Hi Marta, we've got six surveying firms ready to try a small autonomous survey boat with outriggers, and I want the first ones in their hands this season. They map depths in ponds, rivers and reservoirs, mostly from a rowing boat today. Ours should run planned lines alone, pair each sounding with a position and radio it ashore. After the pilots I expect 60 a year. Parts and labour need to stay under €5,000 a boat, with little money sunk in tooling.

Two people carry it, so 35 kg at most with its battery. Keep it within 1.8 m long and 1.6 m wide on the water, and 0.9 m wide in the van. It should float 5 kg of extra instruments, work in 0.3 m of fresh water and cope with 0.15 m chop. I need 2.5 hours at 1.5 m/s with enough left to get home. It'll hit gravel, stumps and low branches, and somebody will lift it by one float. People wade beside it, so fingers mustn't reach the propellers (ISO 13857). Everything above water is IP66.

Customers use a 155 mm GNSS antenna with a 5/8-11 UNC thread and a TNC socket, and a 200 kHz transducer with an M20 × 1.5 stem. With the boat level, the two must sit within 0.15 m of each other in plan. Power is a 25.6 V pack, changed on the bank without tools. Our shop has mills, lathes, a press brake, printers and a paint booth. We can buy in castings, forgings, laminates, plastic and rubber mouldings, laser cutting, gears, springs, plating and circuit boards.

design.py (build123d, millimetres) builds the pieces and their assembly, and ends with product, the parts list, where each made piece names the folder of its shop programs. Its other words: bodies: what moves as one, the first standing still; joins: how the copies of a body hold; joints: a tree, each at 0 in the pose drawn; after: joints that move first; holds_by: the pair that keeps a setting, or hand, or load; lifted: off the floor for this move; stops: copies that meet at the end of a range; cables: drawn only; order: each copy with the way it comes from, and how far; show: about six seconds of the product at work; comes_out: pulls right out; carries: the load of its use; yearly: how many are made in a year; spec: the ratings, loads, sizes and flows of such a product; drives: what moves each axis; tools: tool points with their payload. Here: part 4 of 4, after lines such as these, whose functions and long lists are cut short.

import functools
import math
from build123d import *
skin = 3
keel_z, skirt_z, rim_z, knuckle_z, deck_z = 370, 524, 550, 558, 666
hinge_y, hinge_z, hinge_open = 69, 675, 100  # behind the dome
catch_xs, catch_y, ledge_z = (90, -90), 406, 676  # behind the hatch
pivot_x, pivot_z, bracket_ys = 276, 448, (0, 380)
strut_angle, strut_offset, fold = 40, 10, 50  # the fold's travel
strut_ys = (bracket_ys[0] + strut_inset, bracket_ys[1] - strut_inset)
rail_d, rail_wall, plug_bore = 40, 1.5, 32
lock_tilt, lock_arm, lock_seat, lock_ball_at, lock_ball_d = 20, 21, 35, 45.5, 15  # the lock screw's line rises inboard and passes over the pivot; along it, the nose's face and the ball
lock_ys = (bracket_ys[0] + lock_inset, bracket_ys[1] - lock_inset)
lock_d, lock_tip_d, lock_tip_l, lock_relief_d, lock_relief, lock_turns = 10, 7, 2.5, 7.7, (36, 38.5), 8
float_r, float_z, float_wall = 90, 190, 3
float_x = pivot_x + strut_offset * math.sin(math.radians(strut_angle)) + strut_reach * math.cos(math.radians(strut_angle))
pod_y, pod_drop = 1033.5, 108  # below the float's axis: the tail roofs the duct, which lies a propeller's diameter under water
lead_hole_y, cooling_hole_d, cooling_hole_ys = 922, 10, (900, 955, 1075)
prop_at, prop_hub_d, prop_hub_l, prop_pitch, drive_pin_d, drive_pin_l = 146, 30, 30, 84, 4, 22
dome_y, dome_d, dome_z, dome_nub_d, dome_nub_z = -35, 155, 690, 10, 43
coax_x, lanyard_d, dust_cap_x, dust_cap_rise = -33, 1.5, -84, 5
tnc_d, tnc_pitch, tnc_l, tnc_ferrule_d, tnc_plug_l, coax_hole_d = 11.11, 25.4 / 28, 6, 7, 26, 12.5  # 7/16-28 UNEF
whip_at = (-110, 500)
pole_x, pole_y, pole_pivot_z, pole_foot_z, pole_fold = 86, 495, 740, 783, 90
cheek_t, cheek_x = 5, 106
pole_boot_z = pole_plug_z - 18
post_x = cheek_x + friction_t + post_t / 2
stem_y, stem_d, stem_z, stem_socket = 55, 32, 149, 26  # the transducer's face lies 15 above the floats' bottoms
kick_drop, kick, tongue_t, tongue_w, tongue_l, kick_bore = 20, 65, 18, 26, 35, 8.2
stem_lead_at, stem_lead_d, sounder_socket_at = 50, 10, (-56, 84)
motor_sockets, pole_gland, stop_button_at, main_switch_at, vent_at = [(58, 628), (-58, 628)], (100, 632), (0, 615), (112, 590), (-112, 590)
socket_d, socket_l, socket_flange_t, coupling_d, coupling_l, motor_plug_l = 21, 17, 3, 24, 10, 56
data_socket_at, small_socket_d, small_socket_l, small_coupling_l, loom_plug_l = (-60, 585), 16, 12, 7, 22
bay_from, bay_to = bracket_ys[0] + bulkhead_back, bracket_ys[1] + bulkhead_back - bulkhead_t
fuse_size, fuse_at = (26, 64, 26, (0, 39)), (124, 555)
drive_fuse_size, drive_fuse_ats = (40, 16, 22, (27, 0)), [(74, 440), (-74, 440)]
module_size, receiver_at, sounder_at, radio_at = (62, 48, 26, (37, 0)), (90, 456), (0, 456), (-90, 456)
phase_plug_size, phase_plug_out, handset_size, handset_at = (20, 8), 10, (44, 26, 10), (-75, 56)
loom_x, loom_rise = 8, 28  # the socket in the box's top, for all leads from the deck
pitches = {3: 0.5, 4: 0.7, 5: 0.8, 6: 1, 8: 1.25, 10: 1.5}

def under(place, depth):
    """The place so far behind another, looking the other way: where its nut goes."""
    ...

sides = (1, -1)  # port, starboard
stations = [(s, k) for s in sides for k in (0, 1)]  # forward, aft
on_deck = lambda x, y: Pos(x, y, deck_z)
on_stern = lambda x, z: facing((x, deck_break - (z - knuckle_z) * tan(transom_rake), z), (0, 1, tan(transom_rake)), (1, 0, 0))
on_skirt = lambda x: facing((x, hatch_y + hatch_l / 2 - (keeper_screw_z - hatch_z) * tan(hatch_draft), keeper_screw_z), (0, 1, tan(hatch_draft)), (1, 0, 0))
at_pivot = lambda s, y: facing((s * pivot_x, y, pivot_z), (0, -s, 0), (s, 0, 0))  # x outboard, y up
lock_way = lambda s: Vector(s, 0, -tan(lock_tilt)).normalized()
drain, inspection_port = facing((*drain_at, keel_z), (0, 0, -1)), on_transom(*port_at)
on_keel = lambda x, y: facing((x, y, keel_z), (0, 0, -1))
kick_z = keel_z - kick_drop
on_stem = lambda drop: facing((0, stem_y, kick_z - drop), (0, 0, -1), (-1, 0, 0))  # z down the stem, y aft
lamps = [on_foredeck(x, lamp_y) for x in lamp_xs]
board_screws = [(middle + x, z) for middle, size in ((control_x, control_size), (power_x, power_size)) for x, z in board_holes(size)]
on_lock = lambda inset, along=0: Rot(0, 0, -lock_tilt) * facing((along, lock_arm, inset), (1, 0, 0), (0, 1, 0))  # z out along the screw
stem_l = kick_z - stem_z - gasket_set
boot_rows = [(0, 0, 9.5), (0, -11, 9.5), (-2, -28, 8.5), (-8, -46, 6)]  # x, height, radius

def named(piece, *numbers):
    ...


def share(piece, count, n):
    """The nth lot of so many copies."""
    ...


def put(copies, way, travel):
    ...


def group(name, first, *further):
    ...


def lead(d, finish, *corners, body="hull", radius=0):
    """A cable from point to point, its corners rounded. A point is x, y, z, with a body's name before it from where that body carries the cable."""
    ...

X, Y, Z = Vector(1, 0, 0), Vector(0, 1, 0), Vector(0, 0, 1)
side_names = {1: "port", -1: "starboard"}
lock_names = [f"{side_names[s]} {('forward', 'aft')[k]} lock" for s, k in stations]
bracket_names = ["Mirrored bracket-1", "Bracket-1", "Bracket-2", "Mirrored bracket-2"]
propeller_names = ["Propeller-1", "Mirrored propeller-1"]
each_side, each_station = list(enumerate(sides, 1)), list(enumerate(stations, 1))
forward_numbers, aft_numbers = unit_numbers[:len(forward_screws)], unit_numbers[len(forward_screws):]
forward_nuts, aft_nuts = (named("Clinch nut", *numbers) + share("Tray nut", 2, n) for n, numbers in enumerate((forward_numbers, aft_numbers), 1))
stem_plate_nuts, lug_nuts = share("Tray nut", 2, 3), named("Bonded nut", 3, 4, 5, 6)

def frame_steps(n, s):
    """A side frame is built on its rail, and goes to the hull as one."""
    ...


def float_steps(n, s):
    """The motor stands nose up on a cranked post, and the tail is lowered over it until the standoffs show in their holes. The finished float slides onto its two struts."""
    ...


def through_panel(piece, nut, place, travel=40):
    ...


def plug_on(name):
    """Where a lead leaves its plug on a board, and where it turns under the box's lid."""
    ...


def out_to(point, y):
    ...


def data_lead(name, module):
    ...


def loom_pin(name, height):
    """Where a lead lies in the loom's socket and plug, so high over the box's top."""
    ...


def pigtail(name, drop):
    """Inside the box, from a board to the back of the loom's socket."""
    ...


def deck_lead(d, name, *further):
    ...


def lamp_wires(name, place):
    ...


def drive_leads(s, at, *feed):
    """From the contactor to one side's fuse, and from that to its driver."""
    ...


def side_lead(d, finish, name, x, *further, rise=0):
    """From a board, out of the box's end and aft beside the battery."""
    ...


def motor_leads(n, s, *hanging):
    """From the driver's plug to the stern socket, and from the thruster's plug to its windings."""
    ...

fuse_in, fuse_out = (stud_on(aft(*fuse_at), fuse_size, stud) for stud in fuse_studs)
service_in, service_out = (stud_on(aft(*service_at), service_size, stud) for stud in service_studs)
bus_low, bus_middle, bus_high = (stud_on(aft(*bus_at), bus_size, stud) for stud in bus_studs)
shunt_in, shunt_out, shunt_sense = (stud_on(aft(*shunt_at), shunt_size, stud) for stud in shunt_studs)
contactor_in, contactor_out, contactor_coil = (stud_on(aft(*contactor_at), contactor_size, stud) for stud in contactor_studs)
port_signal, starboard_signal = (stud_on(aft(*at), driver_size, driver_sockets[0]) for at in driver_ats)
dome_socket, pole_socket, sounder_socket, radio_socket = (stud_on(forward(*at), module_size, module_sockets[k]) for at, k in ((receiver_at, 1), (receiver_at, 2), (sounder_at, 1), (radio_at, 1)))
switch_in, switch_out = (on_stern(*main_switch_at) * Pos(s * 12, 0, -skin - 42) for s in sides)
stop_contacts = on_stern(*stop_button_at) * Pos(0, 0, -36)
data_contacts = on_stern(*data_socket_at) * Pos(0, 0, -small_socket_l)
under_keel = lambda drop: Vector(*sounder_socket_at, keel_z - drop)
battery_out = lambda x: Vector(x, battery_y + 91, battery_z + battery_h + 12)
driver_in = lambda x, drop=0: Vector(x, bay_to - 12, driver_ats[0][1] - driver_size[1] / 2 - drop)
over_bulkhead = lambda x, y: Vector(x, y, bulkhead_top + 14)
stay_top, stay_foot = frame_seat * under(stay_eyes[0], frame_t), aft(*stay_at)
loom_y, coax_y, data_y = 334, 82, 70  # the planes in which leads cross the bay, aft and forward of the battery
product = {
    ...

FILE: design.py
    "bodies": {
        "hull": ["Hull-1"],
        "hatch": ["Hatch-1", "Hatch frame-1", "Frame bond-1", "Handle-1", "Hinge leaf-1", "Keeper bar-1", *share("Keeper screw", 4, 1),
                  *(c for piece in ("Handle foot", "Handle washer", "Handle nut", "Leaf screw", "Hinge washer", "Hinge nut", "Hinge shaft", "Keeper") for c in named(piece, 1, 2))],
        **{f"{side_names[s]} button": [f"Turn button-{n}"] for n, s in each_side},
        "pole": ["Pole bracket-1", "Pivot stud-1", "Pole socket-1", "Pole-1", "Pole nut-1", "Antenna plug-1", "Plug boot-1"],
        "knob": ["Star knob-1"],
        "stem": ["Sounder stem-1", "Stem fairing-1", "Stem grommet-1", "Gasket-2", "Transducer-1"],
        **{name: [f"Lock screw-{i}", f"Lock pellet-{i}"] for i, name in enumerate(lock_names, 1)},
        **{f"{side_names[s]} outrigger": [f"Drain plug-{n + 1}", *named("Gland nut", n, n + 2)] + [c for count, pieces in (
            (1, ("Float", "Pin liner", "Float socket", "Tail", "Tail pin", "Tail gland", "Blanking plug", "Band clamp", "Duct", "Guard")),
            (1, ("Motor plate", "Motor pad", "Motor housing", "Stator", "End shield", "Motor cap", "O-ring", "Lead gland", "Bearing spring")),
            (2, ("Strut", "Sleeve", "Shank liner", "Cross bolt", "Cross nut", "Cushion ring", "Tie washer", "Tie screw", "Tail washer", "Tail screw", "Bearing outer ring", "Lip seal")),
            (3, ("Wire bush",)), (4, ("Bush", "Motor standoff", "Motor screw", "Duct spacer", "Duct washer", "Duct screw", "Guard screw", "Cap screw")))
            for piece in pieces for c in share(piece, count, n)] for n, s in each_side},
        **{f"{side_names[s]} shaft": [propeller_names[n - 1], *share("Bearing inner ring", 2, n), *(f"{piece}-{n}" for piece in ("Shaft", "Rotor", "Drive pin", "Propeller washer", "Propeller nut"))]
           for n, s in each_side},
    },
    "joins": [
        ["Deck-1", "Hull-1", "glue"], ["Hatch seal-1", "Deck-1", "glue"], ["Hatch frame-1", "Frame bond-1", "glue"], ["Frame bond-1", "Hatch-1", "glue"], ["Port ring-1", "Hull-1", "glue"],
        ["Drain socket-1", "Hull-1", "glue"], ["Stem fairing-1", "Sounder stem-1", "glue"], ["Catch plate-1", "Deck-1", "glue"], ["Handset receiver-1", "Deck-1", "glue"],
        ["Stop pin-1", "Pole post-1", "press"], ["Pole-1", "Pole socket-1", "glue"], ["Lanyard-1", "Dome-1", "linked"],
        ["Plug boot-1", "Antenna plug-1", "press"],  # stretched over it
        ["Battery plug-1", "Battery-1", "press"], *([f"Phase plug-{n}", f"Motor driver-{n}", "press"] for n, _ in each_side),  # held by their sprung contacts, and pulled by hand
        ["Dust cap-1", "Lanyard-1", "press"],  # sold with the lanyard fixed in it
        *([c, "Forward bulkhead-1", "press"] for c in forward_nuts), *([c, "Aft bulkhead-1", "press"] for c in aft_nuts),
        ["Stem plate-1", "Hull-1", "glue"], ["Stem grommet-1", "Sounder stem-1", "press"], *([c, "Stem plate-1", "press"] for c in stem_plate_nuts), *([c, "Stem plate-1", "glue"] for c in lug_nuts),
        *(join for i, _ in each_station for join in (
            [f"Lock pellet-{i}", f"Lock screw-{i}", "press"], [f"Root-{i}", "Hull-1", "glue"], [f"Rail plug-{i}", f"Rail-{(i + 1) // 2}", "glue"], [f"Instrument clamp-{i}", f"Rail-{(i + 1) // 2}", "clamp"],
            [f"Shank liner-{i}", f"Float-{(i + 1) // 2}", "weld"],  # by hot gas and rod, on a jig that sets the two parallel; the beads are cut flush
            *([c, f"Strut-{i}", "press"] for c in share("Bush", 2, i)),
            [f"Bearing inner ring-{i}", f"Shaft-{(i + 1) // 2}", "press"], [f"Lip seal-{i}", f"Motor housing-{(i + 1) // 2}", "press"])),
        *(join for n, _ in each_side for join in (
            [f"Bonded nut-{n}", "Catch plate-1", "glue"], [f"Hinge cartridge-{n}", "Hinge block-1", "press"], [f"Hinge shaft-{n}", "Hinge leaf-1", "press"],
            [f"Stator-{n}", f"Motor housing-{n}", "glue"], [f"Rotor-{n}", f"Shaft-{n}", "glue"], [f"End shield-{n}", f"Motor housing-{n}", "press"],
            [f"Pin liner-{n}", f"Float-{n}", "weld"], [f"Float socket-{n}", f"Float-{n}", "weld"],
            *([c, f"End shield-{n}", "press"] for c in share("Wire bush", 3, n)), [f"Drive pin-{n}", f"Shaft-{n}", "press"], [f"Band clamp-{n}", f"Tail-{n}", "clamp"])),
    ],
    "joints": [
        *({"name": name, "type": "screw", "on": "hull", "moves": name, "at": tuple((at_pivot(s, lock_ys[k]) * on_lock(0, lock_seat)).position), "axis": tuple(lock_way(s)), "pitch": pitches[lock_d],
           "range": [0, 360 * lock_turns]} for name, (s, k) in zip(lock_names, stations)),
        # For a fold the hull lies on its trestle, with the keel 550 up. A side's friction, 24 N m, holds its outrigger (16 N m) at any angle, so the lock screws turn unloaded and nothing falls.
        *({"name": f"{side_names[s]} fold", "type": "hinge", "on": "hull", "moves": f"{side_names[s]} outrigger", "at": (s * pivot_x, strut_ys[0], pivot_z), "axis": (0, s, 0), "range": [0, fold],
           "after": {name: 360 * lock_turns for name in lock_names[2 * n - 2:2 * n]}, "holds_by": [f"Lock screw-{2 * n}", f"Strut-{2 * n}"], "lifted": True} for n, s in each_side),
        *({"name": f"{side_names[s]} propeller", "type": "hinge", "on": f"{side_names[s]} outrigger", "moves": f"{side_names[s]} shaft", "at": (s * float_x, pod_y + prop_at, float_z - pod_drop), "axis": (0, -s, 0)}
          for s in sides),
        {"name": "stem kick", "type": "hinge", "on": "hull", "moves": "stem", "at": (0, stem_y, kick_z), "axis": (1, 0, 0), "range": [0, kick], "holds_by": ["Kick washer-1", "Sounder stem-1"]},
        {"name": "pole fold", "type": "hinge", "on": "hull", "moves": "pole", "at": (cheek_x, pole_y, pole_pivot_z), "axis": (-1, 0, 0), "range": [0, pole_fold], "after": {"pole knob": 180},
         "holds_by": ["Friction washer-1", "Pole bracket-1"]},
        {"name": "pole knob", "type": "screw", "on": "pole", "moves": "knob", "at": (post_x, pole_y, pole_pivot_z), "axis": (1, 0, 0), "pitch": 1, "range": [0, 360 * 11], "comes_out": True},
        *({"name": f"{side_names[s]} catch", "type": "hinge", "on": "hull", "moves": f"{side_names[s]} button", "at": (catch_xs[n - 1], catch_y, deck_z), "axis": (0, 0, 1),
           "holds_by": [f"Button spring-{n}", f"Turn button-{n}"]} for n, s in each_side),
        # The hinge's 1.8 N m of friction holds the hatch (1.3 N m at most) at any angle, and the stay cord takes a push on it when it is open; both turn buttons hold it shut
        {"name": "hatch", "type": "hinge", "on": "hull", "moves": "hatch", "at": (0, hinge_y, hinge_z), "axis": (1, 0, 0), "range": [0, hinge_open], "after": {"port catch": 90, "starboard catch": 90},
         "holds_by": ["Hinge cartridge-1", "Hinge shaft-1"]},
    ],
    "stops": [
        *({"joint": f"{side_names[s]} fold", "at": at, "between": [f"Strut-{2 * n}", bracket_names[2 * n - 1]]} for n, s in each_side for at in (0, fold)),
        *({"joint": "pole fold", "at": at, "between": ["Pole bracket-1", "Stop pin-1"]} for at in (0, pole_fold)),
        {"joint": "stem kick", "at": 0, "between": ["Sounder stem-1", "Shear screw-1"]}, {"joint": "stem kick", "at": kick, "between": ["Stem fairing-1", "Hull-1"]},
        {"joint": "hatch", "at": 0, "between": ["Hatch-1", "Hatch seal-1"]}, {"joint": "hatch", "at": hinge_open, "between": ["Hinge leaf-1", "Hinge block-1"]},
    ],
    # Direct drive: 0.065 N m/A gives 1 N m at 15 A and 1.8 N m at 28 A. At 3,400 rpm the propeller and seals take 0.53 N m, 8 A and 24 V, and it pushes with about 48 N.
    "drives": [{"joint": f"{side_names[s]} propeller", "by": [f"Stator-{n}", f"Rotor-{n}"], "rated": 1, "peak": 1.8, "speed": 20400, "brake": False} for n, s in each_side],
    "tools": [{"on": "Rail-1", "at": (pivot_x, sum(bracket_ys) / 2, pivot_z + rail_d / 2), "payload_kg": 5}],
    "carries": [{"on": named("Instrument clamp", 1, 2), "newtons": 50}],
    # Drive rail, 25.6 V, 30 A (56 A peak): battery, 60 A fuse, main switch, contactor, a 20 A fuse and a driver for each motor, negative bus, shunt; 10 mm2 to the contactor, 6 mm2 beyond.
    # Each driver feeds its stator by a 3 x 2.5 mm2 lead through a keyed 30 A socket in the stern, and takes its 1 to 2 ms throttle pulse from the control board. The motors have neither brake nor encoder.
    # Each driver holds its phase current to the motor's 15 A (28 A for 2 s), and reports current and speed to the control board, which stops and reverses a fouled propeller.
    # The control board counts the charge through the shunt. The boat turns home with 25% left; at 10% the contactor opens, and the rest keeps radio and GNSS alive for 7 hours.
    # Service rail, 25.6 V, 1 A, 1 mm2: from the switched side of the main switch through a 5 A fuse to the power board and its 3 A fuse.
    # Contactor coil, 25.6 V, 0.16 A: from the power board through the stop button, and switched to ground by the control board's enable; the electronics stay on.
    # 12 V, 0.3 A from the power board: echo sounder. 5 V, 1 A: control board, GNSS receiver, radio modem, handset receiver, both lamps. All pass through the control board's plugs.
    # A lead in the box fits only sockets of its own pin-out. JST XH: lamps 2 ways, drivers 3, 5 V serial ports 4, sounder 5, link 6. PH: shunt 2, USB 4. XA: coil 2, stop button 3. VH: supply 2.
    # Coaxial leads: dome and pole to the GNSS receiver, whip to the radio modem, transducer through a socket in the bottom to the echo sounder.
    # The survey's log is read from the control board's card through the capped USB socket on the stern.
    # The deck's fittings are wired and tried on the bench. Lamps, handset receiver, stop button and USB socket share the loom's plug, which goes onto the shut box;
    # the other leads lie over the aft bulkhead as the deck goes on, and end on studs and plugs in the bay, under the hatch.
    # A grey or coaxial lead is drawn as one cable with all its cores; lugs, small plugs and cable ties have no shape
    "cables": [
        lead(7, "red rubber", battery_out(7), out_to(battery_out(7), loom_y), out_to(fuse_in, loom_y), fuse_in),
        lead(7, "black rubber", battery_out(-7), out_to(battery_out(-7), loom_y), out_to(shunt_in, loom_y), shunt_in),
        lead(7, "black rubber", shunt_out, out_to(shunt_out, loom_y - 4), out_to(bus_middle, loom_y - 4), bus_middle),
        lead(7, "red rubber", fuse_out, out_to(fuse_out, loom_y), over_bulkhead(fuse_at[0], loom_y), over_bulkhead(fuse_at[0], 435), switch_in * Pos(0, 0, -35), switch_in),
        lead(7, "red rubber", switch_out, switch_out * Pos(0, 0, -35), over_bulkhead(82, 435), over_bulkhead(82, contactor_in.Y + 2), contactor_in + Vector(68, 2, 0), contactor_in + Vector(3, 2, 0)),
        *drive_leads(1, drive_fuse_ats[0], contactor_out + Vector(0, 2, -3), contactor_out + Vector(0, 2, -34), (34, contactor_out.Y + 2, 424), (46, 368, 438)),
        *drive_leads(-1, drive_fuse_ats[1], contactor_out + Vector(-3, 2, 0), contactor_out + Vector(-20, 2, 0), (-48, 368, 442)),
        lead(5, "black rubber", bus_low + Y * 3 - Z * 3, bus_low + Y * 3 - Z * 42, driver_in(-70, 22), driver_in(-70)),
        lead(5, "black rubber", bus_low, out_to(bus_low, 344), (-100, 344, 500), out_to(driver_in(70, 17), 344), driver_in(70, 17), driver_in(70)),
        *motor_leads(1, 1, (56, 750, 690), (150, 840, 510), (262, 900, 380), (386, lead_hole_y, 313), (436, lead_hole_y, 294)),
        *motor_leads(2, -1, (-66, 705, 650), (-110, 760, 630), (-184, 835, 514), (-252, 890, 393), (-310, lead_hole_y, 327), (-400, lead_hole_y, 293)),
        lead(2.5, "red rubber", contactor_in + Y * 3 + Z * 3, contactor_in + Y * 3 + Z * 50, out_to(service_in, 352), service_in),
        side_lead(2.5, "red rubber", "supply", 146, (146, loom_y - 10, 582), (0, loom_y - 10, 582), out_to(service_out, 348), service_out, rise=1.5),
        side_lead(2.5, "black rubber", "supply", 141, (141, loom_y - 8, 570), (40, loom_y - 8, 570), out_to(bus_high, loom_y), bus_high, rise=-1.5),
        pigtail("port lamp", 12), pigtail("starboard lamp", 18), pigtail("handset", 18),
        lead(3, "grey rubber", *plug_on("stop"), loom_pin("stop", -small_socket_l - 20), loom_pin("stop", -small_socket_l)),  # over the converters
        lead(3, "grey rubber", plug_on("data")[0], loom_pin("data", -small_socket_l - 20), loom_pin("data", -small_socket_l)),
        deck_lead(4, "stop", (138, 46, 645), (146, 330, 636), over_bulkhead(146, 375), over_bulkhead(146, 425), (146, 425, 560), (0, 450, 560), stop_contacts * Pos(0, 0, -30), stop_contacts),
        deck_lead(4, "data", (-20, 80, 648), (-138, 80, 645), (-146, 330, 636), over_bulkhead(-146, 375), over_bulkhead(-146, 425), (-146, 425, 575), data_contacts * Pos(0, 0, -70), data_contacts),
        side_lead(3, "grey rubber", "shunt", -142, (-142, 300, shunt_sense.Z), (-142, 345, shunt_sense.Z), out_to(shunt_sense, 356), shunt_sense),
        side_lead(3, "grey rubber", "coil", 134, (134, 110, 543), (122, 260, 438), (110, loom_y, 438), out_to(contactor_coil, loom_y + 4), contactor_coil),
        side_lead(3, "grey rubber", "port driver", -146, (-146, loom_y, 602), (0, loom_y, 602), out_to(port_signal, 345), port_signal),
        side_lead(3, "grey rubber", "starboard driver", -138, (-138, loom_y - 10, 588), out_to(starboard_signal, 345), starboard_signal),
        lead(3, "grey rubber", *plug_on("control"), *plug_on("power")[::-1]),
        data_lead("receiver", receiver_at), data_lead("sounder", sounder_at), data_lead("radio", radio_at),
        deck_lead(3, "handset", (handset_at[0] + handset_size[0] / 2, bay_from + loom_rise, deck_z - skin - handset_size[2] + 3)),
        *lamp_wires("port lamp", lamps[0]), *lamp_wires("starboard lamp", lamps[1]),
        lead(5, "black rubber", (coax_x, dome_y, dome_z - tnc_plug_l), (coax_x, dome_y, 636), (60, dome_y, 636), (60, coax_y, 636), out_to(dome_socket, coax_y), dome_socket),
        lead(5, "black rubber", on_stem(stem_l - stem_socket + 2), on_stem(stem_l - stem_socket - 20), on_stem(stem_lead_at + 40) * Pos(-6.5, 0, 0), on_stem(stem_lead_at) * Pos(-6.5, 0, 0),
             on_stem(stem_lead_at) * Pos(38, 0, 0), ("hull", under_keel(84)), under_keel(socket_flange_t + tnc_plug_l), body="stem", radius=15.5),
        lead(5, "black rubber", under_keel(-small_socket_l), under_keel(keel_z - sounder_socket.Z), out_to(sounder_socket, sounder_socket_at[1]), sounder_socket),
        lead(5, "black rubber", (*whip_at, deck_z - 18), over_bulkhead(*whip_at), over_bulkhead(-128, 290), (-128, 250, 448), (-128, coax_y, 448), out_to(radio_socket, coax_y), radio_socket),
        lead(5, "#d8c040 plastic", *(("pole", (pole_x + x, pole_y, pole_boot_z + z)) for x, z, _ in boot_rows[1:]), (pole_x - 14, pole_y, 674), ("hull", (46, 530, 672)), (60, 575, 700), (pole_gland[0], 620, 670),
             on_stern(*pole_gland) * Pos(0, 0, 55), on_stern(*pole_gland) * Pos(0, 0, -55), over_bulkhead(110, 440), over_bulkhead(110, 320), (130, 280, 600), (134, 270, 462), (148, 100, 448),
             out_to(pole_socket, coax_y), pole_socket),
        lead(2, "white fabric", ("hatch", stay_top), stay_top * Pos(0, 0, 8), ("hull", (96, 285, 520)), (96, 268, 439), (91, 311, 439), (92, 323, 552),
             stay_foot * Pos(0, 0, 22), stay_foot),  # the hatch's stay: polyester cord, knotted through the frame's eye and the bulkhead so that it comes taut at the hinge's stop
    ],
    "order": [
        {"put": ["Hull-1"]}, put("Drain socket-1", drain, 10), put("Drain plug-1", drain, 15), put(["Port ring-1", "Port lid-1"], inspection_port, 20),
        *through_panel("Sounder socket-1", "Small panel nut-3", on_keel(*sounder_socket_at), 15),
        group("stem plate", "Stem plate-1", put(stem_plate_nuts, -Y, 10), put(lug_nuts, Z, 15)), put("@stem plate", Z, 25),
        group("forward bulkhead", "Forward bulkhead-1", put(forward_nuts, -Y, 10)),
        group("aft bulkhead", "Aft bulkhead-1", put(aft_nuts, Y, 10)),
        put("@forward bulkhead", Z, 170), put("@aft bulkhead", Z, 170),
        *(step for n, s in each_side for step in frame_steps(n, s)),
        group("tray", "Battery tray-1", put("Tray grommet-1", Z, 10), put("Battery cradle-1", Z, 30), put(named("Battery rod", 1, 2), Z, 25), put(named("Rod nut", 1, 2), -Z, 15), put(named("Rod nut", 3, 4), Z, 160)),
        put("@tray", Z, 230), put(named("Tray screw", 1, 2, 5, 6), Y, 15), put(named("Tray screw", 3, 4), -Y, 15),
        put([*named("Motor driver", 1, 2), "Contactor-1", "Fuse holder-1", "Service fuse-1", "Negative bus-1", *named("Drive fuse", 1, 2), "Shunt-1"], -Y, 20),
        {"put": named("Unit screw", *aft_numbers), "path": [(0, -70, 0), (0, 0, 200)]},
        group("box", "Electronics box-1", put(["Control board-1", "Power board-1"], Y, 40), put(share("Board screw", len(board_screws), 1), Y, 40),
              put("Loom socket-1", Z, 15), {"put": ["Panel nut-3"], "path": [(0, 0, -10), (0, 40, 0)]}, put("Box lid-1", Y, 10), put(share("Tapping screw", 4, 1), Y, 15)),
        *({"put": copies, "path": [(0, 70, 0), (0, 0, 200)]} for copies in (["GNSS receiver-1", "Echo sounder-1", "Radio modem-1"], ["@box"], named("Unit screw", *forward_numbers))),
        group("deck", "Deck-1", put("Stern plate-1", -Z, 150), *through_panel("Whip-1", "Panel nut-1", on_deck(*whip_at), 25),
              group("post", "Pole post-1", put("Stop pin-1", -X, 15)), put("Post base-1", Z, 10), put("@post", Z, 10), put(named("Post washer", 1, 2), -Z, 10), put(named("Post screw", 1, 2), -Z, 30),
              put("Hatch seal-1", Z, 10), put("Catch plate-1", -Z, 15), put(named("Bonded nut", 1, 2), -Z, 15), put("Handset receiver-1", -Z, 15),
              put("Hinge block-1", Z, 15), put(named("Block screw", 1, 2), Z, 35), put(named("Hinge washer", 3, 4), -Z, 15), put(named("Hinge nut", 3, 4), -Z, 15),
              put("Deck grommet-1", Z, 10), put("Gasket-1", Z, 10), put("Pedestal-1", Z, 25), put("Dome plate-1", -Z, 25), put("Stem nut-1", -Z, 25),
              *through_panel("Coax gland-1", "Small panel nut-1", on_stern(*pole_gland), 15),
              *(step for n, place in enumerate(lamps, 1) for step in through_panel(f"Lamp-{n}", f"Lamp nut-{n}", place, 20)),
              *(step for n, at in enumerate(motor_sockets, 1) for step in through_panel(f"Motor socket-{n}", f"Socket nut-{n}", on_stern(*at), 20)),
              *through_panel("Vent-1", "Small panel nut-2", on_stern(*vent_at), 15), *through_panel("Stop button-1", "Switch nut-1", on_stern(*stop_button_at)),
              *through_panel("Data socket-1", "Panel nut-2", on_stern(*data_socket_at), 15), put("Data cap-1", on_stern(*data_socket_at), 10),
              *through_panel("Main switch-1", "Switch nut-2", under(on_stern(*main_switch_at), 0))),
        put("@deck", Z, 120), {"put": named("Phase plug", 1, 2), "path": [(0, 0, 15), (0, -70, 0), (0, 0, 120)]}, {"put": ["Loom plug-1"], "path": [(0, 0, 9), (0, 90, 0), (0, 0, 80)]},
        group("stem", "Sounder stem-1", put("Stem fairing-1", -Z, 130), put("Gasket-2", -Z, 10), put("Transducer-1", -Z, 30), put("Stem grommet-1", -X, 10),
              *(put(f"{piece}-{n}", X * s, 10) for n, s in each_side for piece in ("Kick washer", "Stem lug", "Kick spring")),
              put(["Kick bolt-1", "Shear screw-1"], -X, 50), put(["Kick nut-1", "Shear nut-1"], X, 20)),
        put("@stem", -Z, 30), *({"put": share("Lug screw", 2, n), "path": [(0, 0, -70), (60 * s, 0, 0)]} for n, s in each_side), put("Sounder plug-1", -Z, 10),
        *(step for n, s in each_side for step in float_steps(n, s)),
        put(named("Motor plug", 1, 2), on_stern(*motor_sockets[0]), 15),
        put("Battery-1", Z, 290), put("Battery bar-1", Z, 160), put(named("Wing nut washer", 1, 2), Z, 40), put(named("Wing nut", 1, 2), Z, 40), put("Battery plug-1", Y, 15),
        group("hatch", "Hatch-1", put("Frame bond-1", -Z, 20), put("Hatch frame-1", -Z, 20),
              put("Hinge leaf-1", Z, 20), put(named("Leaf screw", 1, 2), Z, 20), put(named("Hinge washer", 1, 2), -Z, 15), put(named("Hinge nut", 1, 2), -Z, 15),
              put("Keeper bar-1", under(on_skirt(0), 0), 10), put(named("Keeper", 1, 2), Y, 10), put(share("Keeper screw", 4, 1), on_skirt(0), 16),
              group("handle", "Handle-1", put(named("Handle foot", 1, 2), -Z, 20)), put("@handle", Z, 20), put(named("Handle washer", 1, 2), -Z, 15), put(named("Handle nut", 1, 2), -Z, 15)),
        put("@hatch", Z, 30), *(put([f"Hinge cartridge-{n}", f"Hinge shaft-{n}"], X * s, 30) for n, s in each_side),
        *(put(named(piece, 1, 2), Z, 20) for piece in ("Button washer", "Button spacer", "Turn button", "Button spring")), put(named("Button washer", 3, 4), Z, 10), put(named("Button screw", 1, 2), Z, 40),
        put("Dome plug-1", Z, 15), group("dome", "Dome-1", put("Dome stud-1", -Z, 25), put(["Lanyard-1", "Dust cap-1"], -Z, 25)), put("@dome", Z, 25), put("Dome screw-1", Y, 12),
        group("pole", "Pole bracket-1", put("Pivot stud-1", -X, 30), put("Friction washer-1", X, 30), put("Pole socket-1", Z, 30), put("Pole-1", Z, 90), put("Pole nut-1", -Z, 25), put("Antenna plug-1", -Z, 15),
              put("Plug boot-1", -Z, 15)),
        put("@pole", -X, 30), put("Star knob-1", X, 15),
    ],
    "show": [
        {"move": {"port propeller": 1440, "starboard propeller": 1440}, "seconds": 2, "steady": True},
        {"move": {"port propeller": 2160, "starboard propeller": 720}, "seconds": 1, "steady": True},
        {"move": {"port catch": 90, "starboard catch": 90, "pole knob": 180, **{name: 360 * lock_turns for name in lock_names}}, "seconds": 0.7},
        {"move": {"hatch": hinge_open, "pole fold": pole_fold, "stem kick": kick}, "seconds": 1.2},
        {"move": {"port fold": fold, "starboard fold": fold}, "seconds": 1.3},
    ],
    "spec": {"grams": 27000, "volts": 25.6, "ip": 66},
}
